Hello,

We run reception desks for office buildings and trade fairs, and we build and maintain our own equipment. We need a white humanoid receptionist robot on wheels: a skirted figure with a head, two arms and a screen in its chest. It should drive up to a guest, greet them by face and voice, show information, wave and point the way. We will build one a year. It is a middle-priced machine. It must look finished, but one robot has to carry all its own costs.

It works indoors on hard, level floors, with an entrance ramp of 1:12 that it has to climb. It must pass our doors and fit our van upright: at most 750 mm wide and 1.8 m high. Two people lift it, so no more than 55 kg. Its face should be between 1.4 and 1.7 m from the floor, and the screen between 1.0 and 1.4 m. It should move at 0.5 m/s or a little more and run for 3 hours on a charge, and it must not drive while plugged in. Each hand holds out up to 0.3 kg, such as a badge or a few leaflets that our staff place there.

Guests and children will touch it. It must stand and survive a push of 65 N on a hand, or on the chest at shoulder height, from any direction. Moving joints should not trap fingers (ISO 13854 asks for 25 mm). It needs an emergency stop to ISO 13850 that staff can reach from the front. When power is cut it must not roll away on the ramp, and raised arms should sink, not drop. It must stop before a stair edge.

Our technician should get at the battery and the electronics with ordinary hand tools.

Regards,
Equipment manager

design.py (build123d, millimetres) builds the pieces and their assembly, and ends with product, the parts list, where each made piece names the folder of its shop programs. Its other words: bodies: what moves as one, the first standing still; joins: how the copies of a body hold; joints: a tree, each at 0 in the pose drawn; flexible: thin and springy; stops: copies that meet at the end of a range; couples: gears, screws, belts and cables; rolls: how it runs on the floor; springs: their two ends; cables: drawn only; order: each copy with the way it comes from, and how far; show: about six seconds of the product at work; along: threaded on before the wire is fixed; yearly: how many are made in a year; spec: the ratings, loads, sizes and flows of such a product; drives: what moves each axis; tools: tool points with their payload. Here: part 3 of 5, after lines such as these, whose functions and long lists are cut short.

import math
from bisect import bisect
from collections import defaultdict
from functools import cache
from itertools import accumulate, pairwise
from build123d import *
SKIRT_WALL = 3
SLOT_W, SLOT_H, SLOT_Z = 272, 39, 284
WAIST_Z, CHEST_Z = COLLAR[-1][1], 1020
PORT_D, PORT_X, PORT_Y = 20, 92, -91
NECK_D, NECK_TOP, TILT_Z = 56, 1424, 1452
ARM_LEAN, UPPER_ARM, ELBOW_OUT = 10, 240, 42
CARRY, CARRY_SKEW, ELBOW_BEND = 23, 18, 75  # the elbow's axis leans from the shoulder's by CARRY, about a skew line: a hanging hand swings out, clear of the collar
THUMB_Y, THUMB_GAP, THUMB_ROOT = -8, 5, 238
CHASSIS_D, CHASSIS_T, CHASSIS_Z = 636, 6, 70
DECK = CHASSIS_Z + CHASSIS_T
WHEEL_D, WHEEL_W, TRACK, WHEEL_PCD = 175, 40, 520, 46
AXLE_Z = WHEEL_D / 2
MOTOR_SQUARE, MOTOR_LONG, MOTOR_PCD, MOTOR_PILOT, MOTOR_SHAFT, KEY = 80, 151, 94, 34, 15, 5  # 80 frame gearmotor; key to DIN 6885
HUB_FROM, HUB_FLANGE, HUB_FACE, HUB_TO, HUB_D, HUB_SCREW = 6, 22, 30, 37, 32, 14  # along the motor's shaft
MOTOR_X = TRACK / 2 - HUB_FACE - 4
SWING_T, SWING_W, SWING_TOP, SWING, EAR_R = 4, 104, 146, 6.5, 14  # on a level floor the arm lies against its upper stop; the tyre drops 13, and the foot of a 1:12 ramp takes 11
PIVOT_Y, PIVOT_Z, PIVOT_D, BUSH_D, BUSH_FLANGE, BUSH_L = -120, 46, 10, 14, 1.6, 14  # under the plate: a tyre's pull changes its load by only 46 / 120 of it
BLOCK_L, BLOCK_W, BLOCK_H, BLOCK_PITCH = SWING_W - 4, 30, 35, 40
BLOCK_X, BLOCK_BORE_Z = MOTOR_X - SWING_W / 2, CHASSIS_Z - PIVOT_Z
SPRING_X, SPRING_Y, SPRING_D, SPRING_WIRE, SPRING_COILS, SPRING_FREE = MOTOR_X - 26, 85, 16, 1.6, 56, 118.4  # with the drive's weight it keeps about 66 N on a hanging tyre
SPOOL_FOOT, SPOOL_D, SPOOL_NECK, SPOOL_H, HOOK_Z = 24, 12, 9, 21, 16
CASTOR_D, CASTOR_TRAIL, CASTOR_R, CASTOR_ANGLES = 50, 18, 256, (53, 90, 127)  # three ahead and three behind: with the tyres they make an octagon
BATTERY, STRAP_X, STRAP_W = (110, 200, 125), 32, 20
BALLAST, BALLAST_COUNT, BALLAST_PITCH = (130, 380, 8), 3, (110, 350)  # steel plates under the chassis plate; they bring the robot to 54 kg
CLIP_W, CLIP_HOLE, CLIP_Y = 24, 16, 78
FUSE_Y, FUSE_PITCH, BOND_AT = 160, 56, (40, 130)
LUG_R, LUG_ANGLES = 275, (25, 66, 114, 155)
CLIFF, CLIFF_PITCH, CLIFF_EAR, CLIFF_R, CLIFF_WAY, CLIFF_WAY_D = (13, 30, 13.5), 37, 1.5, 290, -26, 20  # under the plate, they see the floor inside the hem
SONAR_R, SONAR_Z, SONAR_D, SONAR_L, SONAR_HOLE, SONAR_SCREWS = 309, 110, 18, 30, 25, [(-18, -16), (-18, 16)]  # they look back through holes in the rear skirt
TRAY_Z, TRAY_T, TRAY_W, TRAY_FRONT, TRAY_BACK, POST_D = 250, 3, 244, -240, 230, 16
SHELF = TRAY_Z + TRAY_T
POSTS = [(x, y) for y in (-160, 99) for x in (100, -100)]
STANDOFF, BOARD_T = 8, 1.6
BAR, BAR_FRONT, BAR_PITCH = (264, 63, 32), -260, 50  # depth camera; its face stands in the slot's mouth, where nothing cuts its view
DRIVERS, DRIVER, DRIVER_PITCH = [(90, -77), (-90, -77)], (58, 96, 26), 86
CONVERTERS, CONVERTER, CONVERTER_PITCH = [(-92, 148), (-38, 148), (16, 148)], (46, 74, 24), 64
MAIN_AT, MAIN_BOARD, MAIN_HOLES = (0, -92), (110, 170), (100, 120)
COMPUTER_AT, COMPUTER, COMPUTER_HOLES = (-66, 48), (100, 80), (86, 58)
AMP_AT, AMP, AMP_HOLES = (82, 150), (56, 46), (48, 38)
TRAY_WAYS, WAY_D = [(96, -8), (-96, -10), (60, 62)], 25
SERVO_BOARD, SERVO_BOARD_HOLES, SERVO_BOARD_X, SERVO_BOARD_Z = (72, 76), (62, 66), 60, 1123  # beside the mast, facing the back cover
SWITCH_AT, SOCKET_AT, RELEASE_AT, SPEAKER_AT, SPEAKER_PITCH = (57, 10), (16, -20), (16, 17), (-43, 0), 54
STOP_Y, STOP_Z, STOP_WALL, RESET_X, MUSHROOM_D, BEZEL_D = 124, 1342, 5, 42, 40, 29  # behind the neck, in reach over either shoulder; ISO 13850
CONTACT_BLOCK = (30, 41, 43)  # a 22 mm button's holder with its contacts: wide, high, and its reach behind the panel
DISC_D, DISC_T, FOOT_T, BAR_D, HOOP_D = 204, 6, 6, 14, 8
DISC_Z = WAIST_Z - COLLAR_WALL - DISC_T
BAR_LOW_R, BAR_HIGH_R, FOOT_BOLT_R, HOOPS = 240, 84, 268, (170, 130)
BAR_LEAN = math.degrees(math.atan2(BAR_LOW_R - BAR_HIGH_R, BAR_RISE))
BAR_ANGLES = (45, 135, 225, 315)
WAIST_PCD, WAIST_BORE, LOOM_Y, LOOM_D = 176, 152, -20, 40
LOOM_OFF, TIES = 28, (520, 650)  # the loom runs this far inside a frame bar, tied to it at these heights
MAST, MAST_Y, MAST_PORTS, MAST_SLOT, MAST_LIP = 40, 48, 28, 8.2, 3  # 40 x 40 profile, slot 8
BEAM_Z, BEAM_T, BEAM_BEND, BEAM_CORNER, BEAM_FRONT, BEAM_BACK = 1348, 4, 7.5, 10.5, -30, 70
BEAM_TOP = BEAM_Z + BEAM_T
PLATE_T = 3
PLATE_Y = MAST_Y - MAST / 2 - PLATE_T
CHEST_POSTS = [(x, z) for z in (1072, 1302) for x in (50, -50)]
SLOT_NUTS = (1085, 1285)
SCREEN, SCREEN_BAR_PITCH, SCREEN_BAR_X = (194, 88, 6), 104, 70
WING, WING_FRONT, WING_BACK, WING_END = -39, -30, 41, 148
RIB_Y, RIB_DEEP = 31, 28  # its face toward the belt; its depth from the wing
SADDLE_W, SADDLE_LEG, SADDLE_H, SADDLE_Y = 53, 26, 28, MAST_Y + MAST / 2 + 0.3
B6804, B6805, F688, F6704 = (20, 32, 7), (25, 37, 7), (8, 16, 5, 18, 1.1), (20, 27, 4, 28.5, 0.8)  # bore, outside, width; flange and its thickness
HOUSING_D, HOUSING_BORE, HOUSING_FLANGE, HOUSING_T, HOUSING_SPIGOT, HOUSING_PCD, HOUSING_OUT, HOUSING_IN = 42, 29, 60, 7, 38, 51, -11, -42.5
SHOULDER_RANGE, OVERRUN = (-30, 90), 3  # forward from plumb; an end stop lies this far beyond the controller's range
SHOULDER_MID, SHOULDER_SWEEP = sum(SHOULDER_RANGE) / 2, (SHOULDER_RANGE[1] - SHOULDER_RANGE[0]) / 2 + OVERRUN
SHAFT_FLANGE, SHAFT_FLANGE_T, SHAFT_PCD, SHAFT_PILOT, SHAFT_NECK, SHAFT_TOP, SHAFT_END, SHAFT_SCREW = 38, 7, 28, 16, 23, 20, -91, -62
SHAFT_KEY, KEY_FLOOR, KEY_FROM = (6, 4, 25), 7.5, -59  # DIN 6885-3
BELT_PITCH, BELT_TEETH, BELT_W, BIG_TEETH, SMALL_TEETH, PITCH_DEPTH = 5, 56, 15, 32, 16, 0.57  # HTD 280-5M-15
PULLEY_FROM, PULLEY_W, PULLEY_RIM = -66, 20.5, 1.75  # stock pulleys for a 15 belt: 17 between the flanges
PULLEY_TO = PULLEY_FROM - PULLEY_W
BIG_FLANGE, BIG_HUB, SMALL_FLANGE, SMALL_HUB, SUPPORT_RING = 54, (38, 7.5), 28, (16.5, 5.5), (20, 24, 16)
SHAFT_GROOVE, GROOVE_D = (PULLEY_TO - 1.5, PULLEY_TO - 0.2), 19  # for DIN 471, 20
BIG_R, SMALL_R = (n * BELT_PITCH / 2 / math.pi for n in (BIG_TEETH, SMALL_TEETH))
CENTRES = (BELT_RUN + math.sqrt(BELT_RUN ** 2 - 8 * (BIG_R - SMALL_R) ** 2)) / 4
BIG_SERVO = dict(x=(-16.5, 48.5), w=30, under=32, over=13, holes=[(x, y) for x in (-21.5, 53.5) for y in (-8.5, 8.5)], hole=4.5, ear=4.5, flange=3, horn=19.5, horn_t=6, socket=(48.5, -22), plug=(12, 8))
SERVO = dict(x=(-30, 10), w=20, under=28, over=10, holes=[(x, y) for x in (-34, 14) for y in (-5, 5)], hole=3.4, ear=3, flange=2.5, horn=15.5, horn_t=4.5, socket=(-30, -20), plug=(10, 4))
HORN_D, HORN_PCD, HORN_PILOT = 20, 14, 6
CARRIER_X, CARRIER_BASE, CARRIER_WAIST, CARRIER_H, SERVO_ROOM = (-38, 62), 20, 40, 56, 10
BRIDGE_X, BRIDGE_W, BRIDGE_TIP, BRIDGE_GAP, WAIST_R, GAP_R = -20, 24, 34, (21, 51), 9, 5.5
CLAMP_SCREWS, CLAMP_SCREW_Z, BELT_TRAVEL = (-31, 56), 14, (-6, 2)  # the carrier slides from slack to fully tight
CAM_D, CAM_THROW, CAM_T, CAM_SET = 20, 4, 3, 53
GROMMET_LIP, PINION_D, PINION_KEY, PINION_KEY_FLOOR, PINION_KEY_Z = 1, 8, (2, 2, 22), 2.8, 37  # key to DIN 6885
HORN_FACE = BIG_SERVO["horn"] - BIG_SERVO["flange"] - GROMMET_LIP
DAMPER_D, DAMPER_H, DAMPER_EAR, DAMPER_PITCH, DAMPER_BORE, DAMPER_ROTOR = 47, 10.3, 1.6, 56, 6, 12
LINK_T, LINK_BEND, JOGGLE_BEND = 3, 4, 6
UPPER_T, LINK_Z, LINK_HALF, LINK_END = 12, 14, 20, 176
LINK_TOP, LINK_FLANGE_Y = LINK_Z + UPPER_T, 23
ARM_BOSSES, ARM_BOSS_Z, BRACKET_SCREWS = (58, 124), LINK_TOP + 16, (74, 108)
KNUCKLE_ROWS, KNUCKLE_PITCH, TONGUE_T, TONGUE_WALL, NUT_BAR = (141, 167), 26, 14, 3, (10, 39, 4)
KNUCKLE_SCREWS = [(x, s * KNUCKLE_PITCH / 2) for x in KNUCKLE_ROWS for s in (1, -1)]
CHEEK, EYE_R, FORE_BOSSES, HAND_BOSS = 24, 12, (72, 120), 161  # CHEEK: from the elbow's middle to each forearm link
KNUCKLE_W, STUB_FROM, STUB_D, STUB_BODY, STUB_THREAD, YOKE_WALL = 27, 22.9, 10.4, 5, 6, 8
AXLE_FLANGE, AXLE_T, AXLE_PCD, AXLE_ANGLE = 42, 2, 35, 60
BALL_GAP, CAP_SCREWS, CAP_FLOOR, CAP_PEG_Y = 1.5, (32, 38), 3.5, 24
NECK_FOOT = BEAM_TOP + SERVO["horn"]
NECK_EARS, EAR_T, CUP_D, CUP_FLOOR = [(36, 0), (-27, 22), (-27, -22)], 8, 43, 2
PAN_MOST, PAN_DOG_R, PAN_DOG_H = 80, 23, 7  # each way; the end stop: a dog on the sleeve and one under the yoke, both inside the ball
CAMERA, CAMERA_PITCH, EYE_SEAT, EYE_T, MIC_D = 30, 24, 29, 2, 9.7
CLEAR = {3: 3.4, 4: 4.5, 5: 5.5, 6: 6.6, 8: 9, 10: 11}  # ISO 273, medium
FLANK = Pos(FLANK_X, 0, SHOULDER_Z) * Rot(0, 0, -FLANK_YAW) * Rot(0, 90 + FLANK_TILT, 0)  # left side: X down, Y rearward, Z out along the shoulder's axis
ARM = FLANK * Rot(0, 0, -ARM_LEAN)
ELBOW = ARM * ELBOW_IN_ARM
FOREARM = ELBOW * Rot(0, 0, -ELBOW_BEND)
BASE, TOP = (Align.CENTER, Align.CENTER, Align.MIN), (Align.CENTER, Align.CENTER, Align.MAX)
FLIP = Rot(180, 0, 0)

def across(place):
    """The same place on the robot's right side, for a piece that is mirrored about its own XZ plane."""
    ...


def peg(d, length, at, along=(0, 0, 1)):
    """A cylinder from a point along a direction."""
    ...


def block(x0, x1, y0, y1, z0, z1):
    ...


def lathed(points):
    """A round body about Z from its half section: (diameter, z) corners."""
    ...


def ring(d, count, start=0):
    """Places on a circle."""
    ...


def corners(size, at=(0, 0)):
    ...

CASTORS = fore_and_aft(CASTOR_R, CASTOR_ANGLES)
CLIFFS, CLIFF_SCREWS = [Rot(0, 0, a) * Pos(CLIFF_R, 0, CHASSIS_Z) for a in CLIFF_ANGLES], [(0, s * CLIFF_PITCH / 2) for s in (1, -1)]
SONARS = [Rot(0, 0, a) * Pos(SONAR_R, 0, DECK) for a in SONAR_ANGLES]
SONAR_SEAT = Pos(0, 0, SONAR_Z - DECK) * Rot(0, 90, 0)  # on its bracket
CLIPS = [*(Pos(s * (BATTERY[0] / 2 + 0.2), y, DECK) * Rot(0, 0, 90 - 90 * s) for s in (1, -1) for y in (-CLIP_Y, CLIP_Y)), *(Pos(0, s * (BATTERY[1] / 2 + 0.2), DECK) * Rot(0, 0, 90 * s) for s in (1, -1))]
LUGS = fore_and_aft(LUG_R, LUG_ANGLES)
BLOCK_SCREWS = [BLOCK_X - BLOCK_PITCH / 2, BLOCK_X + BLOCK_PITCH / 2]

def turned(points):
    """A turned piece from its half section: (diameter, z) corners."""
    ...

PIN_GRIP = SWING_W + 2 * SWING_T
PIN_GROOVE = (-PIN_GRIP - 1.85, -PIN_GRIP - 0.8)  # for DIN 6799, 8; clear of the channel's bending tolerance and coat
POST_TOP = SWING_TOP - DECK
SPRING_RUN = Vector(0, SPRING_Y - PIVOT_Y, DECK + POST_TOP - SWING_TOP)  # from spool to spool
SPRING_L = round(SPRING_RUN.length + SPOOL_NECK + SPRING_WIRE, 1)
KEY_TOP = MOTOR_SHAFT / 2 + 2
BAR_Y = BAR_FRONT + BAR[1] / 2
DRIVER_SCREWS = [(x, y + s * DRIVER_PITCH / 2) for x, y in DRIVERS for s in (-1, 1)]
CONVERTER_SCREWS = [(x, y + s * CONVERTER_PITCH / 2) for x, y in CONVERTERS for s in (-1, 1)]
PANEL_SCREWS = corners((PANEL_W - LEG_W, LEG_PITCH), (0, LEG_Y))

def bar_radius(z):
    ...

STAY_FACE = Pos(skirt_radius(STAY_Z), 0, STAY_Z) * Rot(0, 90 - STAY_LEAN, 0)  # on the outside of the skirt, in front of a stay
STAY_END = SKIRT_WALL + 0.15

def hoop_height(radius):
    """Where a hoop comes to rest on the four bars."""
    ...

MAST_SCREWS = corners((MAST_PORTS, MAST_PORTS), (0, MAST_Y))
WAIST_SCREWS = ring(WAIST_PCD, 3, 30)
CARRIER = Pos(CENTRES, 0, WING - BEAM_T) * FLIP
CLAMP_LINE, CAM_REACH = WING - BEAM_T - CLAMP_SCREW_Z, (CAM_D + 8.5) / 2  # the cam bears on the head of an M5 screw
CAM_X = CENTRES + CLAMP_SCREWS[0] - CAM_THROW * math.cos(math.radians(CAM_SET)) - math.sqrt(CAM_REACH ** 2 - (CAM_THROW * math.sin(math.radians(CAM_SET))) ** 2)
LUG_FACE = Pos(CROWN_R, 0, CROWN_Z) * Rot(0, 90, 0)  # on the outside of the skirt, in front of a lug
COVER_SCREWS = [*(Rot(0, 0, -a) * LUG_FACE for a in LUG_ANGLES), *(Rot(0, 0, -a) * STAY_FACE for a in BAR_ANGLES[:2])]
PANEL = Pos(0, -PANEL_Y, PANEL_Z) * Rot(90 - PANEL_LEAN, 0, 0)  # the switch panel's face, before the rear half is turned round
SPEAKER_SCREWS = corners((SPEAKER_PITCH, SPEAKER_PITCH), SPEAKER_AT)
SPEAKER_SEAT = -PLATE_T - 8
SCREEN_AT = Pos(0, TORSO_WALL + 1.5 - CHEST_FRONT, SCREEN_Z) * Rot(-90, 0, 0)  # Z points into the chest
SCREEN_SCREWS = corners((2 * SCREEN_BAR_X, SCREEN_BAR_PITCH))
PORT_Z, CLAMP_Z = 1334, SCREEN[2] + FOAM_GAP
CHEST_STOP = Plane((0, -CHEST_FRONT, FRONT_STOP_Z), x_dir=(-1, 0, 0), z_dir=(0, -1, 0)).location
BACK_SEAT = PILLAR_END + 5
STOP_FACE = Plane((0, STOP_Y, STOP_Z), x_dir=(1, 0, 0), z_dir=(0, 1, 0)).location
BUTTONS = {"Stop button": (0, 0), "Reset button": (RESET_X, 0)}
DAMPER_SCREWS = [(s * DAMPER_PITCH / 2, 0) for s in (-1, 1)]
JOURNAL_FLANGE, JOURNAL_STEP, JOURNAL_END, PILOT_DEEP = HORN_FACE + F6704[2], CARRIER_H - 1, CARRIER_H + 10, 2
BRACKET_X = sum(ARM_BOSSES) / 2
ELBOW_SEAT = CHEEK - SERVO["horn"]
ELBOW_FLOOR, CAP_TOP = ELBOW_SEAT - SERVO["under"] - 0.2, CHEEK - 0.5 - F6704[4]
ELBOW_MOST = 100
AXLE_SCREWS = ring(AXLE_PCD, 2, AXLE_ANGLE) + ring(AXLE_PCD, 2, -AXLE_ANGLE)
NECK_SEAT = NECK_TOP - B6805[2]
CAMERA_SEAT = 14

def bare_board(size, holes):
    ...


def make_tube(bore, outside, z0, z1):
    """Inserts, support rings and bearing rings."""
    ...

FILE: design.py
@cache
def make_gearmotor():
    """Gearbox, brushless motor, spring-applied brake and encoder cap; the shaft points along +Z, and +X is up."""
    with BuildPart() as p:
        with BuildSketch():
            RectangleRounded(MOTOR_SQUARE, MOTOR_SQUARE, 7)
        extrude(amount=-44)
        with BuildSketch(Plane.XY.offset(-44)) as s:
            Rectangle(MOTOR_SQUARE - 2, MOTOR_SQUARE - 2)
            chamfer(s.vertices(), 12)
        extrude(amount=-58)
        add(lathed([(0, -102), (72, -102), (72, 14 - MOTOR_LONG), (56, 14 - MOTOR_LONG), (56, -MOTOR_LONG), (0, -MOTOR_LONG)]))
        add(block(34, 62, -6, 6, 17 - MOTOR_LONG, 21 - MOTOR_LONG))  # the brake's release lever
        add(peg(MOTOR_PILOT, 3, (0, 0, 0)))
        add(block(38, 48, -10, 10, -100, -88))  # socket
        add(peg(MOTOR_SHAFT + 0.04, 40, (0, 0, -37)), mode=Mode.SUBTRACT)
        add([peg(5, 12, (x, y, -12)) for x, y in ring(MOTOR_PCD, 4, 45)], mode=Mode.SUBTRACT)
    return p.part


@cache
def make_motor_shaft():
    with BuildPart() as p:
        add(peg(MOTOR_SHAFT - 0.02, 71, (0, 0, -36)))
        add(block(0, KEY_TOP, 0.01 - KEY / 2, KEY / 2 - 0.01, 8, 33))
    return p.part


@cache
def make_wheel():
    """Along the motor's shaft, like the hub."""
    a, b = TRACK / 2 - MOTOR_X - WHEEL_W / 2, TRACK / 2 - MOTOR_X + WHEEL_W / 2
    with BuildPart() as p:
        add(turned([(HUB_D, HUB_FACE), (120, HUB_FACE), (128, a), (WHEEL_D, a), (WHEEL_D, b), (128, b), (120, HUB_FACE + 8), (HUB_D, HUB_FACE + 8)]))
        fillet(p.edges().filter_by(GeomType.CIRCLE).group_by(SortBy.RADIUS)[-1], 10)
        with Locations(ring(WHEEL_PCD, 4, 45)):
            Hole(CLEAR[5] / 2)
    return p.part


CASTOR_AXLE = (0, CASTOR_TRAIL, CASTOR_D / 2 - CHASSIS_Z)


@cache
def make_castor_stem():
    return turned([(0, 20), (9, 20), (10, 19.5), (10, 0), (40, 0), (40, -6), (12, -6), (12, -14.2), (20, -14.2), (20, -16), (0, -16)])


@cache
def make_castor_fork():
    with BuildPart() as p:
        add(make_tube(12.1, 40, -14.1, -6.05))
        for x in (-14, 11.5):
            with BuildSketch(Plane.YZ.offset(x)):
                Polygon((-13, -12), (13, -12), (CASTOR_TRAIL + 8, CASTOR_AXLE[2]), (CASTOR_TRAIL - 8, CASTOR_AXLE[2]), align=None)
                with Locations(CASTOR_AXLE[1:]):
                    Circle(8)
            extrude(amount=2.5)
        add(peg(6, 32, (-16, *CASTOR_AXLE[1:]), (1, 0, 0)))
    return p.part


@cache
def make_castor_wheel():
    return turned([(6.1, -11.3), (14, -11.3), (14, -10), (CASTOR_D - 8, -10), (CASTOR_D, -6), (CASTOR_D, 6), (CASTOR_D - 8, 10), (14, 10), (14, 11.3), (6.1, 11.3)])


@cache
def make_battery():
    with BuildPart() as p:
        Box(*BATTERY, align=BASE)
        fillet(p.edges().filter_by(Axis.Z), 4)
        add(block(-16, 16, BATTERY[1] / 2, BATTERY[1] / 2 + 10, 98, 108))  # XT60 and charging sockets
    return p.part


@cache
def make_strap():
    high = BATTERY[2] + CHASSIS_T
    with BuildPart() as p:
        with BuildSketch(Plane.YZ):
            with Locations((0, high / 2)):
                RectangleRounded(BATTERY[1] + 2.4, high + 2.4, 1.2)
                Rectangle(BATTERY[1], high, mode=Mode.SUBTRACT)
        extrude(amount=STRAP_W / 2, both=True)
        add(block(-STRAP_W / 2 - 3, STRAP_W / 2 + 3, -15, 15, high + 0.5, high + 8))  # buckle
    return p.part


SOCKET_H = 6


def eared_case(size, pitch, ears, screw, fins=0):
    """A case that is screwed down through an ear at each end of Y."""
    w, long, high = size
    with BuildPart() as p:
        with BuildSketch():
            RectangleRounded(w, long, 3)
        extrude(amount=3)
        Box(w, long - 2 * ears, high, align=BASE)
        for k in range(fins):
            with Locations(((k - (fins - 1) / 2) * 6, 0, high)):
                Box(3, long, 4, align=TOP, mode=Mode.SUBTRACT)
        if fins:
            with Locations([(0, s * (long / 2 - ears - 5), high - 4) for s in (1, -1)]):
                Box(w - 8, 10, 4 + SOCKET_H, align=BASE)  # keyed sockets
        with GridLocations(0, pitch, 1, 2):
            Hole(CLEAR[screw] / 2)
    return p.part


@cache
def make_fuse_holder():
    return eared_case((24, FUSE_PITCH + 12, 22), FUSE_PITCH, 12, 4)


@cache
def make_driver():
    return eared_case(DRIVER, DRIVER_PITCH, 11, 3, 7)


@cache
def make_converter():
    return eared_case(CONVERTER, CONVERTER_PITCH, 11, 3, 6)


@cache
def make_computer():
    with BuildPart() as p:
        add(bare_board(COMPUTER, COMPUTER_HOLES))
        add(block(-30, 30, -14, 26, BOARD_T, 20))  # module and heat sink
        add(block(-20, 20, -14, 26, 20, 30))  # fan
        add(peg(37, 3, (0, 6, 27)), mode=Mode.SUBTRACT)
        add([block(x - 7.5, x + 7.5, -COMPUTER[1] / 2, -22, BOARD_T, 17) for x in (-28, -9, 10, 29)])  # HDMI and USB sockets
        add(block(-8, 8, 30, COMPUTER[1] / 2, BOARD_T, 12))  # supply socket
    return p.part


@cache
def make_amplifier():
    with BuildPart() as p:
        add(bare_board(AMP, AMP_HOLES))
        add(block(-9, 9, -8, 8, BOARD_T, 12))
        add(block(-16, 16, AMP[1] / 2 - 8, AMP[1] / 2, BOARD_T, 12))  # supply and speaker terminals
        add(block(-14, -2, -AMP[1] / 2, 8 - AMP[1] / 2, BOARD_T, 12))  # USB socket
        add(block(4, 13, -20, -12, BOARD_T, 3.5))  # USB sound chip
    return p.part


@cache
def make_depth_camera():
    """About the middle of its foot."""
    z = SLOT_Z - SHELF
    with BuildPart() as p:
        with BuildSketch(Plane.XZ):
            with Locations((0, z)):
                SlotOverall(BAR[0], BAR[2])
        extrude(amount=BAR[1] / 2, both=True)
        fillet(p.faces().sort_by(Axis.Y)[0].edges(), 3)
        Box(80, 22, z, align=BASE)
        for x in (-50, -12, 14):  # projector, colour and infrared lenses
            add(peg(16, 2, (x, -BAR[1] / 2, z), (0, 1, 0)), mode=Mode.SUBTRACT)
            add(peg(9, 1.5, (x, 0.5 - BAR[1] / 2, z), (0, 1, 0)))
        add([peg(4, 10, (s * BAR_PITCH / 2, 0, 0)) for s in (1, -1)], mode=Mode.SUBTRACT)
    return p.part


PANEL_BARREL = [(0, -34), (19, -34), (19, -14), (22, -14), (22, 0)]  # M22 x 1
BUTTON_BARREL = [(0, -22), (20, -22), (20, -19), (19, -19), *PANEL_BARREL[2:]]  # the holder clips in behind its rim


@cache
def make_stop_button():
    return turned([*BUTTON_BARREL, (BEZEL_D, 0), (BEZEL_D, 9), (20, 9), (20, 16), (MUSHROOM_D, 16), (MUSHROOM_D, 23), (32, 28), (0, 30)])


@cache
def make_reset_button():
    return turned([*BUTTON_BARREL, (BEZEL_D, 0), (BEZEL_D, 9), (24, 9), (24, 8), (0, 8)])


@cache
def make_contact_block():
    """From the panel's face, like the button that it clips onto."""
    w, high, back = *CONTACT_BLOCK[:2], -CONTACT_BLOCK[2] - STOP_WALL
    with BuildPart() as p:
        add(block(-w / 2, w / 2, -high / 2, high / 2, back, -10))
        add(lathed([*((d + 0.2 * bool(d), z) for d, z in BUTTON_BARREL), (0, 0)]), mode=Mode.SUBTRACT)
        add([peg(6, 4, (x, y, back)) for x, y in corners((20, 24))], mode=Mode.SUBTRACT)  # terminal screws
    return p.part


def rotary_switch(barrel):
    with BuildPart() as p:
        add(turned([*barrel, (BEZEL_D, 0), (BEZEL_D, 6), (22, 8), (0, 8)]))
        add(block(-3.5, 3.5, -12, 12, 6, 20))
    return p.part


@cache
def make_main_switch():
    return rotary_switch(PANEL_BARREL)


@cache
def make_release_switch():
    return rotary_switch(BUTTON_BARREL)


@cache
def make_charging_socket():
    return turned([*PANEL_BARREL, (28, 0), (28, 3), (20, 3), (20, 8), (15, 8), (15, -4), (0, -4)])


@cache
def make_cliff_sensor():
    """It looks along -Z, and its socket faces -X."""
    with BuildPart() as p:
        with BuildSketch():
            SlotCenterToCenter(CLIFF_PITCH, 7.5, rotation=90)
            with Locations(CLIFF_SCREWS):
                Circle(1.6, mode=Mode.SUBTRACT)
        extrude(amount=-CLIFF_EAR)
        Box(*CLIFF, align=TOP)
        add([peg(8, 1, (0, y, -CLIFF[2])) for y in (-10, 10)], mode=Mode.SUBTRACT)  # lenses
        add(block(-CLIFF[0] / 2 - 3, 0, -5, 5, -12, -6))
    return p.part


@cache
def make_sonar():
    return turned([(0, -SONAR_L), (SONAR_D, -SONAR_L), (SONAR_D, 0), (22, 0), (22, 6), (16, 6), (16, 5), (0, 5)])


@cache
def make_speaker():
    with BuildPart() as p:
        with BuildSketch():
            RectangleRounded(SPEAKER_PITCH + 11, SPEAKER_PITCH + 11, 5)
            with Locations(corners((SPEAKER_PITCH, SPEAKER_PITCH))):
                Circle(CLEAR[3] / 2, mode=Mode.SUBTRACT)
        extrude(amount=2.5)
        add(lathed([(0, 2), (60, 2), (34, 14), (40, 14), (40, 26), (0, 26)]))
        add(lathed([(0, 0), (55, 0), (20, 10), (0, 7)]), mode=Mode.SUBTRACT)
    return p.part


@cache
def make_screen():
    with BuildPart() as p:
        Box(*SCREEN, align=BASE)
        add(block(-50, 50, -30, 30, SCREEN[2], SCREEN[2] + 10))  # its controller, with HDMI socket and USB hub
    return p.part


@cache
def make_chest_microphone():
    return turned([(0, -7.9), (PORT_D - 0.5, -7.9), (PORT_D - 0.5, 3), (PORT_D - 3, 4), (0, 4)])


@cache
def make_capsule():
    return turned([(0, 0), (MIC_D, 0), (MIC_D, 6), (0, 6)])


@cache
def make_head_camera():
    with BuildPart() as p:
        with BuildSketch():
            RectangleRounded(CAMERA + 3, CAMERA + 3, 2)
            with Locations(corners((CAMERA_PITCH + 4, CAMERA_PITCH + 4))):
                Circle(1.2, mode=Mode.SUBTRACT)
        extrude(amount=BOARD_T)
        add(peg(14, CAMERA_SEAT - 2, (0, 0, 2 - CAMERA_SEAT)))
        add(block(-6, 6, 2, 8, BOARD_T, 7))  # socket
    return p.part


def servo_case(s):
    """About the output, on the underside of the flange."""
    (a, b), w, ends = s["x"], s["w"], [x for x, _ in s["holes"]]
    with BuildPart() as p:
        add(block(a, b, -w / 2, w / 2, -s["under"], s["over"]))
        fillet(p.edges().filter_by(Axis.Z), 1)
        add(block(min(ends) - s["ear"], max(ends) + s["ear"], 1 - w / 2, w / 2 - 1, 0, s["flange"]))
        with Locations(s["holes"]):
            Hole(s["hole"] / 2)
        add(peg(HORN_PILOT + 0.05, 10, (0, 0, s["over"] - 10)), mode=Mode.SUBTRACT)
        with Locations((s["socket"][0], 0, s["socket"][1])):
            Box(8, *s["plug"], mode=Mode.SUBTRACT)
    return p.part


def servo_horn(s):
    """The output spline with its aluminium disc, whose turned rim fits a 20 bearing."""
    top, under, foot = s["horn"], s["horn"] - s["horn_t"], s["over"] - 9.8
    with BuildPart() as p:
        add(turned([(0, foot), (HORN_PILOT, foot), (HORN_PILOT, s["over"] + 0.2), (9, s["over"] + 0.2), (9, under), (HORN_D, under), (HORN_D, top), (HORN_PILOT, top), (HORN_PILOT, top + 1.5), (0, top + 1.5)]))
        with Locations(ring(HORN_PCD, 4, 45)):
            Hole(1.5)
    return p.part


@cache
def make_servo():
    return servo_case(SERVO)


@cache
def make_servo_horn():
    return servo_horn(SERVO)


@cache
def make_shoulder_servo():
    return servo_case(BIG_SERVO)


@cache
def make_shoulder_horn():
    return servo_horn(BIG_SERVO)


@cache
def make_servo_grommet():
    hole, t = BIG_SERVO["hole"], BIG_SERVO["flange"]
    return turned([(3.1, -GROMMET_LIP), (8, -GROMMET_LIP), (8, 0), (hole, 0), (hole, t), (8, t), (8, t + GROMMET_LIP), (3.1, t + GROMMET_LIP)])


@cache
def make_damper():
    with BuildPart() as p:
        with BuildSketch():
            SlotCenterToCenter(DAMPER_PITCH, 9)
            Circle(DAMPER_D / 2)
            with Locations(DAMPER_SCREWS):
                Circle(CLEAR[4] / 2, mode=Mode.SUBTRACT)
        extrude(amount=DAMPER_EAR)
        Cylinder(DAMPER_D / 2 - 2, DAMPER_H, align=BASE)
        Hole(DAMPER_ROTOR / 2 + 0.03)
    return p.part


def toothed(teeth, radius, flange):
    with BuildPart() as p:
        with BuildSketch(Plane.XY.offset(PULLEY_TO + PULLEY_RIM)):
            Circle(radius - PITCH_DEPTH)
            with PolarLocations(radius - PITCH_DEPTH - 0.6, teeth):
                Circle(1.5, mode=Mode.SUBTRACT)
        extrude(amount=PULLEY_W - 2 * PULLEY_RIM)
        for z in (PULLEY_TO, PULLEY_FROM - PULLEY_RIM):
            add(peg(flange, PULLEY_RIM, (0, 0, z)))
    return p.part

@cache
def make_big_pulley():
    with BuildPart() as p:
        add(toothed(BIG_TEETH, BIG_R, BIG_FLANGE))
        add(peg(*BIG_HUB, (0, 0, PULLEY_FROM)))
        add(peg(B6804[0] + 0.02, 50, (0, 0, SHAFT_END)), mode=Mode.SUBTRACT)
        add(block(-KEY_FLOOR - SHAFT_KEY[1] - 0.1, 0, -SHAFT_KEY[0] / 2, SHAFT_KEY[0] / 2, SHAFT_END, HOUSING_IN), mode=Mode.SUBTRACT)
        add(peg(5, 20, (0, 0, SHAFT_SCREW), (-1, 0, 0)), mode=Mode.SUBTRACT)
    return p.part


PINION_SCREW, PINION_KEY_TOP = PULLEY_TO - SMALL_HUB[1] / 2, PINION_KEY_FLOOR + PINION_KEY[1]


@cache
def make_small_pulley():
    with BuildPart() as p:
        add(toothed(SMALL_TEETH, SMALL_R, SMALL_FLANGE))
        add(peg(*SMALL_HUB, (0, 0, PULLEY_TO), (0, 0, -1)))
        add(peg(PINION_D + 0.02, 2 * PULLEY_W, (0, 0, PULLEY_FROM), (0, 0, -1)), mode=Mode.SUBTRACT)
        add(block(-PINION_KEY_TOP - 0.1, 0, -PINION_KEY[0] / 2, PINION_KEY[0] / 2, PULLEY_TO - PULLEY_W, PULLEY_FROM), mode=Mode.SUBTRACT)
        add(peg(3, SMALL_HUB[0], (0, 0, PINION_SCREW), (-1, 0, 0)), mode=Mode.SUBTRACT)
    return p.part


@cache
def make_belt():
    turn = math.asin((BIG_R - SMALL_R) / CENTRES)
    with BuildPart() as p:
        with BuildSketch(Plane.XY.offset((PULLEY_FROM + PULLEY_TO) / 2)):
            for grow, mode in ((1.7 - PITCH_DEPTH, Mode.ADD), (-PITCH_DEPTH, Mode.SUBTRACT)):
                big, small = BIG_R + grow, SMALL_R + grow
                a, b = ((x + r * math.sin(turn), r * math.cos(turn)) for x, r in ((0, big), (CENTRES, small)))
                with BuildLine():
                    ThreePointArc(a, (-big, 0), (a[0], -a[1]))
                    Line((a[0], -a[1]), (b[0], -b[1]))
                    ThreePointArc((b[0], -b[1]), (CENTRES + small, 0), b)
                    Line(b, a)
                make_face(mode=mode)
        extrude(amount=BELT_W / 2, both=True)
    return p.part


# ================================================================ every copy's place, in the order of assembly
# Screws into metal go in with medium thread locker; the nuts on castors and frame are self-locking.
AT, BODIES, JOINS, ORDER = defaultdict(list), defaultdict(list, frame=[]), [], []
UP, DOWN, FRONT, REAR = (0, 0, 1), (0, 0, -1), (0, -1, 0), (0, 1, 0)
SIDES = {"left": 1, "right": -1}


def way(place, direction=UP):
    """A direction of that place, in the robot's frame."""
    return [round(v, 6) + 0 for v in (place * Pos(*direction)).position - place.position]


def spot(place, *at):
    return [round(v, 3) + 0 for v in (place * Pos(*at)).position]


def copy(piece, place, body="frame"):
    AT[piece].append(place)
    BODIES[body].append(f"{piece}-{len(AT[piece])}")
    return BODIES[body][-1]


def step(steps, names, direction=None, travel=60):
    steps.append({"put": names, "from": list(direction), "travel": travel} if direction else {"put": names})


def put(steps, piece, place, direction=None, travel=60, body="frame"):
    step(steps, [name := copy(piece, place, body)], direction, travel)
    return name


def drive(steps, piece, places, body="frame", travel=30, fixed=None):
    """Screws, nuts and inserts come in along their own axis."""
    step(steps, names := [copy(piece, place, body) for place in places], way(places[0]), travel)
    if fixed:
        JOINS.extend([name, *fixed] for name in names)
    return names


def group(steps, name, inner, direction, travel):
    steps.append({"group": name, "steps": inner})
    step(steps, ["@" + name], direction, travel)


def on(place, points, z, turn=Location()):
    return [place * Pos(x, y, z) * turn for x, y in points]


def bearing(steps, kind, place, bodies, direction, seat, fit="press", travel=30):
    rings = [copy(f"{kind} {ring_} ring", place, body) for ring_, body in zip(("outer", "inner"), bodies)]
    step(steps, rings, direction, travel)
    JOINS.append([rings[0], seat, fit])
    return rings[1]


def servo(steps, place, bodies, kind="Servo", travel=50):
    unit = [copy(kind, place, bodies[0]), copy(kind + " horn", place, bodies[1])]
    step(steps, unit, way(place), travel)
    return unit


def board(steps, piece, place, holes):
    drive(steps, "Standoff", on(place, corners(holes), 0))
    put(steps, piece, place * Pos(0, 0, STANDOFF), way(place))
    drive(steps, "Button screw M3x6", on(place, corners(holes), STANDOFF + BOARD_T))


HERE, TURNED = Location(), Rot(0, 0, 180)
MAIN = Pos(*MAIN_AT, SHELF) * TURNED  # its USB socket faces the computer
JOINTS, DRIVES, COUPLES, STOPS, SPRINGS, ROLLING, TOOLS = [], [], [], [], [], [], []


def hinge(name, parent, child, place, axis=UP, span=None):
    JOINTS.append({"name": name, "type": "hinge", "on": parent, "moves": child, "at": spot(place, 0, 0, 0), "axis": way(place, axis)} | ({"range": list(span)} if span else {}))


def motor_place(s):
    return Plane((s * MOTOR_X, 0, AXLE_Z), x_dir=UP, z_dir=(s, 0, 0)).location


def fit_ballast():
    for k in range(1, BALLAST_COUNT + 1):
        put(ORDER, "Ballast plate", Pos(0, 0, CHASSIS_Z - k * BALLAST[2]), DOWN)
    drive(ORDER, "Screw M5x30", on(HERE, corners(BALLAST_PITCH), CHASSIS_Z - BALLAST_COUNT * BALLAST[2], FLIP))


def fit_castors():
    for k, (x, y) in enumerate(CASTORS, 1):
        place, fork, wheel = Pos(x, y, CHASSIS_Z), f"castor fork {k}", f"castor wheel {k}"
        axle = place * Pos(*CASTOR_AXLE) * Rot(0, 90, 0)
        unit = [copy("Castor stem", place), copy("Castor fork", place, fork), copy("Castor wheel", axle, wheel)]
        step(ORDER, unit, DOWN, 40)
        hinge(f"castor swivel {k}", "frame", fork, place)
        hinge(f"castor roll {k}", fork, wheel, axle)
        ROLLING.append([f"castor roll {k}", unit[2]])
    drive(ORDER, "Lock nut M10", on(HERE, CASTORS, DECK))


def fit_wheel_drive(side, s):
    arm, wheel, motor, steps = f"{side} swing arm", f"{side} wheel", motor_place(s), []
    pivot = Plane((s * BLOCK_X, PIVOT_Y, PIVOT_Z), x_dir=UP, z_dir=(s, 0, 0)).location
    block_ = put(steps, "Pivot block", Pos(s * BLOCK_X, PIVOT_Y, CHASSIS_Z) * FLIP)
    for turn in (HERE, FLIP):
        drive(steps, "Pivot bush", [pivot * turn * Pos(0, 0, BLOCK_L / 2)], fixed=(block_, "press"))
    group(ORDER, f"{side} pivot", steps, DOWN, 60)
    drive(ORDER, "Screw M6x16", on(HERE, [(s * x, PIVOT_Y) for x in BLOCK_SCREWS], DECK))
    post = put(ORDER, "Spring post", Pos(s * SPRING_X, SPRING_Y, DECK), UP)
    drive(ORDER, "Screw M6x16", on(HERE, [(s * SPRING_X, SPRING_Y)], CHASSIS_Z, FLIP))
    steps = []
    swing = put(steps, f"Swing arm {side}", Pos(s * MOTOR_X, 0, AXLE_Z), body=arm)
    step(steps, unit := [copy("Gearmotor", motor, arm), copy("Motor shaft", motor, wheel)], (-s, 0, 0), 120)
    drive(steps, "Screw M5x14", on(motor, ring(MOTOR_PCD, 4, 45), SWING_T), arm)
    put(steps, "Wheel hub", motor, (s, 0, 0), body=wheel)
    drive(steps, "Set screw M4x6", [motor * Pos(KEY_TOP + 6, 0, HUB_SCREW) * Rot(0, 90, 0)], wheel)
    tyre = put(steps, "Wheel", motor, (s, 0, 0), body=wheel)
    drive(steps, "Screw M5x16", on(motor, ring(WHEEL_PCD, 4, 45), HUB_FACE + 8), wheel)
    group(ORDER, f"{side} wheel drive", steps, UP, 200)
    pin, = drive(ORDER, "Pivot pin", [pivot * Pos(0, 0, PIN_GRIP / 2)], arm, 140, (swing, "press"))
    clip = put(ORDER, "E-clip", pivot * Pos(0, 0, PIN_GRIP / 2 + PIN_GROOVE[0] + 0.03), DOWN, 40, arm)
    JOINS.append([clip, pin, "snap"])
    seats = {arm: Pos(s * SPRING_X, PIVOT_Y, SWING_TOP), "frame": Pos(s * SPRING_X, SPRING_Y, DECK + POST_TOP)}
    for body, seat in seats.items():
        spool = put(ORDER, "Spring spool", seat, UP, body=body)
        drive(ORDER, "Screw M5x30", [seat * Pos(0, 0, SPOOL_H)], body)
    line = Plane(spot(seats[arm], 0, 0, HOOK_Z), (1, 0, 0), SPRING_RUN).location * Pos(0, 0, (SPRING_RUN.length - SPRING_L) / 2)
    spring = put(ORDER, "Wheel spring", line, UP)
    hinge(f"{side} springing", "frame", arm, Pos(pivot.position), (1, 0, 0), (-SWING, 0))
    hinge(f"{side} wheel", arm, wheel, Pos(s * TRACK / 2, 0, AXLE_Z), (1, 0, 0))
    STOPS.extend({"joint": f"{side} springing", "at": at, "between": pair} for at, pair in ((-SWING, [swing, post]), (0, [swing, spool])))
    SPRINGS.append({"copy": spring, "from": [arm, spot(line, 0, 0, 0)], "to": ["frame", spot(line, 0, 0, SPRING_L)]})
    ROLLING.append([f"{side} wheel", tyre])
    DRIVES.append({"joint": f"{side} wheel", "by": unit, "rated": 7.6, "peak": 15, "speed": 360})  # 0.191 N m x 50 x 0.8; 60 rpm is 0.55 m/s, reached in 1 s


def fit_sensors():
    drive(ORDER, "Small grommet", [place * Pos(CLIFF_WAY, 0) for place in CLIFFS], fixed=("Chassis plate-1", "snap"))
    step(ORDER, [copy("Cliff sensor", place) for place in CLIFFS], DOWN, 30)
    drive(ORDER, "Button screw M3x6", [at for place in CLIFFS for at in on(place, CLIFF_SCREWS, -CLIFF_EAR, FLIP)])
    drive(ORDER, "Sonar bracket", SONARS)
    drive(ORDER, "Button screw M4x8", [at for place in SONARS for at in on(place, SONAR_SCREWS, 2)])
    for place in SONARS:
        drive(ORDER, "Sonar", [place * SONAR_SEAT], travel=40)
        drive(ORDER, "Sonar nut", [place * SONAR_SEAT * Pos(0, 0, -2) * FLIP])


def fit_battery():
    drive(ORDER, "Battery clip", CLIPS, travel=150)
    drive(ORDER, "Button screw M5x8", [c * Pos(CLIP_HOLE, 0, 2) for c in CLIPS])
    put(ORDER, "Battery", Pos(0, 0, DECK), UP, 150)
    straps = [copy("Battery strap", Pos(s * STRAP_X, 0, CHASSIS_Z)) for s in (1, -1)]
    ORDER.append({"put": straps, "in_place": "threaded"})
    JOINS.extend([strap, "Battery-1", "tie"] for strap in straps)  # drawn tight by their cam buckles
    put(ORDER, "Fuse holder", Pos(0, FUSE_Y, DECK) * Rot(0, 0, 90), UP)
    drive(ORDER, "Button screw M4x8", on(HERE, [(s * FUSE_PITCH / 2, FUSE_Y) for s in (1, -1)], DECK + 3))
    put(ORDER, "Ring terminal", Pos(*BOND_AT, DECK), UP)
    drive(ORDER, "Button screw M4x6", [Pos(*BOND_AT, DECK + 0.8)])


def fit_button(steps, piece, place, wall):
    button = put(steps, piece, place, way(place))
    drive(steps, "Panel nut", [place * Pos(0, 0, -wall) * FLIP], travel=25)
    JOINS.append([put(steps, "Contact block", place, way(place, DOWN), 15), button, "snap"])


def fit_switch_panel(tray):
    steps, face = [], TURNED * PANEL
    panel = put(steps, "Switch panel", TURNED)
    drive(steps, "Insert M4", on(HERE, PANEL_SCREWS, SHELF, FLIP), fixed=(panel, "press"))
    for piece, at in (("Main switch", SWITCH_AT), ("Charging socket", SOCKET_AT)):
        put(steps, piece, face * Pos(*at), way(face))
        drive(steps, "Panel nut", on(face, [at], -PLATE_T, FLIP), travel=45)
    fit_button(steps, "Release switch", face * Pos(*RELEASE_AT) * Rot(0, 0, 90), PLATE_T)
    drive(steps, "Speaker", on(face, [SPEAKER_AT], SPEAKER_SEAT, FLIP))
    drive(steps, "Tapping screw 2.9", on(face, SPEAKER_SCREWS, SPEAKER_SEAT - 2.5, FLIP))
    group(tray, "switch panel", steps, UP, 60)
    drive(tray, "Button screw M4x10", on(HERE, PANEL_SCREWS, TRAY_Z, FLIP))


def fit_tray():
    drive(ORDER, "Tray post", on(HERE, POSTS, DECK), travel=150)
    drive(ORDER, "Screw M6x16", on(HERE, POSTS, CHASSIS_Z, FLIP))
    steps = []
    tray = put(steps, "Tray", Pos(0, 0, TRAY_Z))
    steps.append({"put": (names := [copy("Grommet", Pos(x, y, TRAY_Z)) for x, y in TRAY_WAYS]), "from": list(UP), "travel": 20})
    JOINS.extend([name, tray, "snap"] for name in names)
    put(steps, "Depth camera", Pos(0, BAR_Y, SHELF), UP)
    drive(steps, "Button screw M4x10", on(HERE, [(s * BAR_PITCH / 2, BAR_Y) for s in (1, -1)], TRAY_Z, FLIP))
    drive(steps, "Wheel driver", on(HERE, DRIVERS, SHELF))
    for piece, at in zip(("Converter 5 V", "Converter 7.4 V", "Converter 12 V"), CONVERTERS):
        put(steps, piece, Pos(*at, SHELF), UP)
    drive(steps, "Button screw M3x6", on(HERE, DRIVER_SCREWS + CONVERTER_SCREWS, SHELF + 3))
    for piece, place, holes in (("Main board", MAIN, MAIN_HOLES), ("Computer", Pos(*COMPUTER_AT, SHELF), COMPUTER_HOLES), ("Amplifier", Pos(*AMP_AT, SHELF), AMP_HOLES)):
        board(steps, piece, place, holes)
    fit_switch_panel(steps)
    group(ORDER, "electronics", steps, UP, 100)
    drive(ORDER, "Button screw M6x12", on(HERE, POSTS, SHELF))


def fit_frame():
    steps, feet = [], [Rot(0, 0, a) * Pos(FOOT_BOLT_R, 0, DECK) for a in BAR_ANGLES]
    disc = put(steps, "Top disc", Pos(0, 0, DISC_Z))
    bars = []
    for a, foot in zip(BAR_ANGLES, feet):  # MIG fillet welds
        bars.append(put(steps, "Frame bar", Rot(0, 0, a) * Pos(BAR_LOW_R, 0, DECK + FOOT_T) * Rot(0, -BAR_LEAN, 0), DOWN))
        JOINS.extend([[bars[-1], disc, "weld"], [put(steps, "Frame foot", foot, DOWN), bars[-1], "weld"]])
    for piece, radius in zip(("Lower hoop", "Upper hoop"), HOOPS):  # each is butt-welded shut, and drawn as a closed ring
        name = put(steps, piece, Pos(0, 0, hoop_height(radius)), UP, 450)
        JOINS.extend([name, bar, "weld"] for bar in bars)
    for a, bar in zip(BAR_ANGLES[:2], bars):
        drive(steps, "Skirt stay", [Rot(0, 0, a) * STAY_FACE * Pos(0, 0, -STAY_END)], fixed=(bar, "weld"))
    put(steps, "Mast", Pos(0, MAST_Y, DISC_Z + DISC_T), UP)
    drive(steps, "Screw M6x16", on(HERE, MAST_SCREWS, DISC_Z, FLIP))
    JOINS.append([put(steps, "Loom grommet", Pos(0, LOOM_Y, DISC_Z), UP, 20), disc, "snap"])
    group(ORDER, "frame", steps, UP, 300)
    drive(ORDER, "Screw M8x25", [foot * Pos(0, 0, FOOT_T) for foot in feet])
    drive(ORDER, "Lock nut M8", [foot * Pos(0, 0, -CHASSIS_T) * FLIP for foot in feet])
    ties = [copy("Cable tie", Rot(0, 0, BAR_ANGLES[2]) * Pos(bar_radius(z), 0, z) * Rot(0, -BAR_LEAN, 0)) for z in TIES]
    ORDER.append({"put": ties, "in_place": "tied"})
    JOINS.extend([tie, bars[2], "tie"] for tie in ties)


def skirt_with_tabs(half, place):
    steps = []
    skirt = put(steps, f"Skirt {half}", place)
    for piece, side in (("Lower seam tab", 1), ("Upper seam tab", -1)):
        JOINS.append([put(steps, piece, place, way(place, (-side, 0, 0)), 30), skirt, "glue"])
    return skirt, steps


def fit_lug(steps, place, inserts, direction):
    inner = []
    lug = put(inner, "Skirt lug", place)
    for at in inserts:
        drive(inner, "Insert M5", [place * at], fixed=(lug, "press"))
    group(steps, lug.lower(), inner, direction, 60)
    return lug


def fit_skirt():
    under, behind = Pos(LUG_R, 0, DECK) * FLIP, LUG_FACE * Pos(0, 0, -SKIRT_WALL - 0.3)
    skirt, steps = skirt_with_tabs("front", HERE)
    JOINS.append([put(steps, "Slot insert", HERE, REAR, 100), skirt, "glue"])
    JOINS.append([put(steps, "Contact strip", HERE, FRONT, 100), skirt, "glue"])
    for place in (Rot(0, 0, -a) for a in LUG_ANGLES):
        JOINS.append([fit_lug(steps, place, [under], way(place, (-1, 0, 0))), skirt, "glue"])
        fit_lug(ORDER, TURNED * place, [under, behind], UP)
    group(ORDER, "front skirt", steps, FRONT, 340)
    drive(ORDER, "Screw M5x14", on(HERE, LUGS, CHASSIS_Z, FLIP))
    put(ORDER, "Collar", HERE, UP, 650)
    put(ORDER, "Waist", HERE, UP, 520)
    drive(ORDER, "Screw M5x12", on(HERE, WAIST_SCREWS, WAIST_Z + 4))


def fit_covers():
    """Both go on last, when every lead is plugged in."""
    steps = []
    back = put(steps, "Back cover", HERE)
    drive(steps, "Yellow ring", [STOP_FACE], fixed=(back, "glue"))
    for piece, at in BUTTONS.items():  # their contact blocks stay on the lead, and clip on before the cover shuts
        fit_button(steps, piece, STOP_FACE * Pos(*at), STOP_WALL)
    group(ORDER, "back", steps, REAR, 150)
    drive(ORDER, "Screw M4x12", [Pos(x, BACK_SEAT, z) * Rot(-90, 0, 0) for x, z in CHEST_POSTS], travel=100)
    group(ORDER, "rear skirt", skirt_with_tabs("rear", TURNED)[1], REAR, 340)
    for place in COVER_SCREWS:
        drive(ORDER, "Button screw M5x12", [TURNED * place])


PLATE = Pos(0, PLATE_Y, SERVO_BOARD_Z) * Rot(90, 0, 0)  # the chest plate's front face; Y is up
PLATE_BACK = PLATE * Pos(SERVO_BOARD_X, 0, -PLATE_T) * Rot(0, 180, 0)  # under the servo board
PAN = Pos(0, 0, BEAM_TOP)
HEAD = Pos(0, 0, TILT_Z)


def sided(place, s):
    return place if s > 0 else across(place)


def fit_shoulder_servo(steps, side, s):
    """Built on the bench, and set against wing and rib as one."""
    flank_, rotor, inner, output = sided(FLANK, s), f"{side} shoulder rotor", [], []
    at, clock = flank_ * CARRIER, Rot(0, 0, 90 * s)  # key and set screw face the back cover
    seat, pulley = at * Pos(0, 0, HORN_FACE - BIG_SERVO["horn"]), flank_ * Pos(CENTRES, 0, 0) * clock.inverse()
    carrier = put(inner, "Servo carrier", at)
    bearing(inner, "F688", at * Pos(0, 0, BRIDGE_GAP[1] - F688[4]), ("frame", rotor), way(flank_), carrier, travel=70)
    bearing(inner, "F6704", at * Pos(0, 0, HORN_FACE), ("frame", rotor), way(flank_), carrier)
    small = put(inner, "Small pulley", pulley, way(flank_, (0, s, 0)), 40, rotor)
    unit = servo(output, seat, ("frame", rotor), "Shoulder servo")
    drive(output, "Servo grommet", on(seat, BIG_SERVO["holes"], 0), fixed=(unit[0], "snap"))
    put(output, "Pulley journal", at * clock, way(at), 20, rotor)
    drive(output, "Screw M3x10", on(at, ring(HORN_PCD, 4, 45), JOURNAL_FLANGE), rotor, 60)
    put(output, "Small key", at * clock, way(at * clock, (-1, 0, 0)), 20, rotor)
    group(inner, f"{side} shoulder servo", output, way(flank_), 80)
    drive(inner, "Button screw M3x12", on(seat, BIG_SERVO["holes"], -GROMMET_LIP, FLIP))
    drive(inner, "Set screw M3x4", [pulley * Pos(-PINION_KEY_TOP - 4, 0, PINION_SCREW) * Rot(0, -90, 0)], rotor, 12)
    damper = at * Pos(0, 0, CARRIER_H)
    step(inner, [copy("Damper", damper), copy("Damper rotor", damper, rotor)], way(at), 30)
    drive(inner, "Button screw M4x8", on(damper, DAMPER_SCREWS, DAMPER_EAR))
    steps.extend([{"group": f"{side} shoulder drive", "steps": inner}, {"put": [f"@{side} shoulder drive"], "path": [way(at, (0, 0, 38)), way(flank_, (0, -90 * s, 0))]}])
    return unit, small


def fit_shoulder(steps, side, s):
    flank_, arm, rotor = sided(FLANK, s), f"{side} upper arm", f"{side} shoulder rotor"
    shaft, inward, inner = sided(ARM, s) * Rot(0, 0, -90 * s), way(flank_, DOWN), []  # key and set screw face the back cover
    housing = put(inner, "Shoulder housing", shaft * Rot(0, 0, s * (ARM_LEAN - SHOULDER_MID)))  # its dog points rearward and down
    bearing(inner, "6804", flank_ * Pos(0, 0, HOUSING_IN), ("frame", arm), inward, housing)
    put(inner, "Bearing spacer", flank_, way(flank_), 40, arm)
    bearing(inner, "6804", flank_ * Pos(0, 0, HOUSING_OUT - B6804[2]), ("frame", arm), way(flank_), housing)
    group(steps, f"{side} shoulder housing", inner, way(flank_), 40)
    drive(steps, "Screw M4x12", on(flank_, ring(HOUSING_PCD, 4, 45), WING + HOUSING_T))
    sideways = [way(flank_, (0, 0, -2)), way(flank_, (0, -70 * s, 0))]
    steps.append({"put": [copy("Support ring", shaft * Pos(0, 0, HOUSING_IN), arm)], "path": sideways})
    steps.append({"put": [big := copy("Big pulley", shaft, arm)], "path": sideways})
    name = put(steps, "Shoulder shaft", shaft, way(shaft), 120, arm)
    put(steps, "Key", shaft, inward, 40, arm)
    drive(steps, "Set screw M5x8", [shaft * Pos(-KEY_FLOOR - SHAFT_KEY[1] - 8, 0, SHAFT_SCREW) * Rot(0, -90, 0)], arm)
    JOINS.append([put(steps, "Circlip", shaft * Pos(0, 0, SHAFT_GROOVE[0] + 0.05), inward, 20, arm), name, "snap"])
    unit, small = fit_shoulder_servo(steps, side, s)
    rib = flank_ * Plane((0, s * (RIB_Y + BEAM_T), CLAMP_LINE), (1, 0, 0), (0, s, 0)).location  # its rear face: cam and screws are reached through the open back
    drive(steps, "Screw M5x14", on(rib, [(CENTRES + x, 0) for x in CLAMP_SCREWS], 0))
    steps.append({"put": [belt := copy("Belt", flank_)], "in_place": "wound"})  # the endless belt is looped over damper, bridge and pulleys with the carrier slid up
    drive(steps, "Tension cam", [rib * Pos(CAM_X, 0, 0) * Rot(0, 0, s * CAM_SET)])
    drive(steps, "Button screw M4x8", [rib * Pos(CAM_X, 0, CAM_T)])
    # The hands stand in front of the waist, so the controller ties the elbow's greatest bend to the upper arm's lean from plumb: 50 from -30 to -5, 75 at 5, 100 from 20,
    # and evenly between. That keeps the hand 17 from waist and collar, and the forearm 5 from the flank.
    # Without power the dampers let a level arm sink at 30 deg/s, and at 50 with its load.
    hinge(f"{side} shoulder", "frame", arm, flank_, (0, 0, -s), span := [a - ARM_LEAN for a in SHOULDER_RANGE])
    STOPS.extend({"joint": f"{side} shoulder", "at": at, "between": [name, housing]} for at in (span[0] - OVERRUN, span[1] + OVERRUN))
    hinge(rotor, "frame", rotor, flank_ * CARRIER, (0, 0, s))
    COUPLES.append({"follows": rotor, "drive": f"{side} shoulder", "between": [small, big], "belt": belt})
    DRIVES.append({"joint": f"{side} shoulder", "by": unit, "rated": 4.5, "peak": 11, "speed": 45})  # 5.9 N m at stall x 2 x 0.95; rated is 0.4 of stall, speed the controller's limit


def fit_torso():
    for z in SLOT_NUTS:
        put(ORDER, "Slot nut", Pos(0, MAST_Y - MAST / 2 + MAST_LIP, z) * Rot(90, 0, 0), UP, BEAM_Z - z + 30)
    steps = []
    beam = put(steps, "Shoulder beam", Pos(0, 0, BEAM_Z))
    JOINS.append([saddle := put(steps, "Beam saddle", Pos(0, SADDLE_Y, BEAM_Z), DOWN), beam, "weld"])
    for s in SIDES.values():  # 3 mm MIG fillet welds, on the ribs' rear faces
        flank_ = sided(FLANK, s)
        rib = put(steps, "Beam rib", flank_ * Pos(0, s * (RIB_Y + BEAM_T / 2) + BEAM_T / 2, 0) * Rot(90, 0, 0), way(flank_, (0, s, 0)))
        JOINS.extend([rib, name, "weld"] for name in (beam, saddle))
    for side, s in SIDES.items():
        fit_shoulder(steps, side, s)
    group(ORDER, "shoulders", steps, UP, 220)
    drive(ORDER, "Button screw M6x16", on(HERE, MAST_SCREWS, BEAM_TOP))
    put(ORDER, "Chest plate", PLATE * Pos(0, 0, -PLATE_T), FRONT)
    drive(ORDER, "Button screw M6x12", on(PLATE, [(0, z - SERVO_BOARD_Z) for z in SLOT_NUTS], 0))
    board(ORDER, "Servo board", PLATE_BACK, SERVO_BOARD_HOLES)
    unit = servo(ORDER, PAN, ("frame", "neck"))
    drive(ORDER, "Button screw M3x6", on(PAN, SERVO["holes"], SERVO["flange"]))
    sleeve, steps = put(ORDER, "Neck sleeve", HERE, UP), []
    drive(ORDER, "Button screw M3x12", on(PAN, NECK_EARS, EAR_T))
    ring_ = bearing(steps, "6805", Pos(0, 0, NECK_SEAT), ("frame", "neck"), UP, cup := put(steps, "Bearing cup", HERE))
    JOINS.extend([[ring_, put(steps, "Neck shaft", HERE, UP, 80, "neck"), "press"], [cup, sleeve, "glue"]])
    group(ORDER, "neck shaft", steps, UP, 80)
    drive(ORDER, "Button screw M3x6", on(HERE, ring(HORN_PCD, 4, 45), NECK_FOOT + 3), "neck", 80)
    hinge("neck pan", "frame", "neck", Pos(0, 0, NECK_SEAT), UP, (-PAN_MOST, PAN_MOST))
    DRIVES.append({"joint": "neck pan", "by": unit, "rated": 1.4, "peak": 3.4, "speed": 90})
    steps = []
    chest = put(steps, "Chest", HERE)
    drive(steps, "Insert M4", [Pos(x, PLATE_Y, z) * Rot(-90, 0, 0) for x, z in CHEST_POSTS], fixed=(chest, "press"))
    drive(steps, "Insert M3", on(SCREEN_AT, SCREEN_SCREWS, CLAMP_Z), fixed=(chest, "press"))
    drive(steps, "Yellow ring", [CHEST_STOP], fixed=(chest, "glue"))
    fit_button(steps, "Stop button", CHEST_STOP, STOP_WALL)
    screen, clamps = put(steps, "Screen", SCREEN_AT, REAR, 150), [(s * SCREEN_BAR_X, 0) for s in (1, -1)]
    drive(steps, "Foam strip", on(SCREEN_AT, clamps, SCREEN[2]), travel=150, fixed=(screen, "glue"))
    drive(steps, "Screen clamp", on(SCREEN_AT, clamps, CLAMP_Z), travel=150)
    drive(steps, "Button screw M3x6", on(SCREEN_AT, SCREEN_SCREWS, CLAMP_Z + 2))
    drive(steps, "Chest microphone", on(HERE, [(s * PORT_X, PORT_Y) for s in (1, -1)], PORT_Z), fixed=(chest, "glue"))
    group(ORDER, "chest", steps, FRONT, 200)
    drive(ORDER, "Chest pillar", [Pos(x, PLATE_Y + PLATE_T, z) * Rot(-90, 0, 0) for x, z in CHEST_POSTS], travel=60)


def with_inserts(steps, piece, place, inserts, body, direction, travel):
    inner = []
    name = put(inner, piece, place, body=body)
    drive(inner, "Insert M3", inserts, body, fixed=(name, "press"))
    group(steps, piece.lower(), inner, direction, travel)


def fit_arm(side, s):
    upper, fore, steps = f"{side} upper arm", f"{side} forearm", []
    arm, elbow, forearm = (sided(place, s) for place in (ARM, ELBOW, FOREARM))
    knuckle = put(steps, f"Knuckle {side}", arm, body=upper)
    step(steps, [copy("Nut bar", arm * Pos(x, 0, LINK_TOP + TONGUE_T), upper) for x in KNUCKLE_ROWS], way(arm, (0, s, 0)))
    drive(steps, "Insert M3", on(elbow, corners(CAP_SCREWS), ELBOW_SEAT), upper, fixed=(knuckle, "press"))
    drive(steps, "Insert M3", on(elbow, AXLE_SCREWS, ELBOW_FLOOR, FLIP), upper, fixed=(knuckle, "press"))
    put(steps, "Upper link", arm, way(arm, (-1, 0, 0)), 60, upper)
    drive(steps, "Button screw M4x30", on(arm, KNUCKLE_SCREWS, LINK_Z, FLIP), upper)
    put(steps, "Shell bracket", arm * Pos(BRACKET_X, 0, LINK_TOP) * Rot(0, 0, 90 - 90 * s), way(arm), 40, upper)
    drive(steps, "Button screw M4x10", on(arm, [(x, 0) for x in BRACKET_SCREWS], LINK_TOP + LINK_T), upper)
    axle = put(steps, "Elbow axle", elbow * Pos(0, 0, -STUB_FROM), way(elbow, DOWN), 30, upper)
    drive(steps, "Button screw M3x8", on(elbow, AXLE_SCREWS, ELBOW_FLOOR - AXLE_T, FLIP), upper)
    seat = elbow * Pos(0, 0, ELBOW_SEAT)
    unit = servo(steps, seat, (upper, fore))
    AT["Servo horn"][-1] = forearm * Pos(0, 0, ELBOW_SEAT)
    drive(steps, "Tapping screw 2.9", on(seat, SERVO["holes"], SERVO["flange"]), upper)
    cap = put(steps, "Elbow cap", elbow, way(elbow), 40, upper)
    drive(steps, "Button screw M3x8", on(elbow, corners(CAP_SCREWS), ELBOW_SEAT + CAP_FLOOR), upper)
    bearing(steps, "F6704", elbow * Pos(0, 0, CAP_TOP + F6704[4]) * FLIP, (upper, fore), way(elbow), cap, "glue")
    put(steps, "Horn link", forearm, way(forearm), 40, fore)
    drive(steps, "Button screw M3x6", on(forearm, ring(HORN_PCD, 4, 45), CHEEK + LINK_T), fore)
    inner = []
    ring_ = bearing(inner, "F688", forearm * FLIP * Pos(0, 0, STUB_FROM), (fore, upper), way(forearm), put(inner, "Idler link", forearm * FLIP, body=fore))
    JOINS.append([ring_, axle, "press"])
    group(steps, f"{side} idler link", inner, way(forearm, DOWN), 40)
    places = [(x, 0) for x in (*FORE_BOSSES, HAND_BOSS)]
    with_inserts(steps, f"Forearm outer {side}", forearm, on(forearm, places, LINK_T, FLIP), fore, way(forearm), 70)
    hand = put(steps, f"Hand {side}", forearm, way(forearm, DOWN), 60, fore)
    put(steps, f"Forearm inner {side}", forearm, way(forearm, DOWN), 70, fore)
    drive(steps, "Screw M3x16", on(forearm, places, -LINK_T - 4, FLIP), fore, 50)
    group(ORDER, f"{side} arm", steps, way(arm), 150)
    drive(ORDER, "Screw M4x18", on(arm, ring(SHAFT_PCD, 4, 45), LINK_TOP), upper)
    rearward = Rot(-90 * s, 0, 0)
    with_inserts(ORDER, f"Arm front {side}", arm, [arm * Pos(x, s * LINK_FLANGE_Y, ARM_BOSS_Z) * rearward for x in ARM_BOSSES], upper, way(arm * Rot(0, 0, -14 * s), (0, -s, 0)), 100)
    put(ORDER, f"Arm rear {side}", arm, way(arm, (0, s, 0)), 100, upper)
    drive(ORDER, "Screw M3x12", [arm * Pos(x, s * (LINK_FLANGE_Y + LINK_T + 3), ARM_BOSS_Z) * rearward for x in ARM_BOSSES], upper)
    hinge(f"{side} elbow", upper, fore, elbow, (0, 0, -s), (-ELBOW_BEND, ELBOW_MOST - ELBOW_BEND))
    DRIVES.append({"joint": f"{side} elbow", "by": unit, "rated": 1.4, "peak": 3.4, "speed": 60})
    TOOLS.append({"on": hand, "at": spot(forearm, THUMB_ROOT, 0, 0), "payload_kg": 0.3})
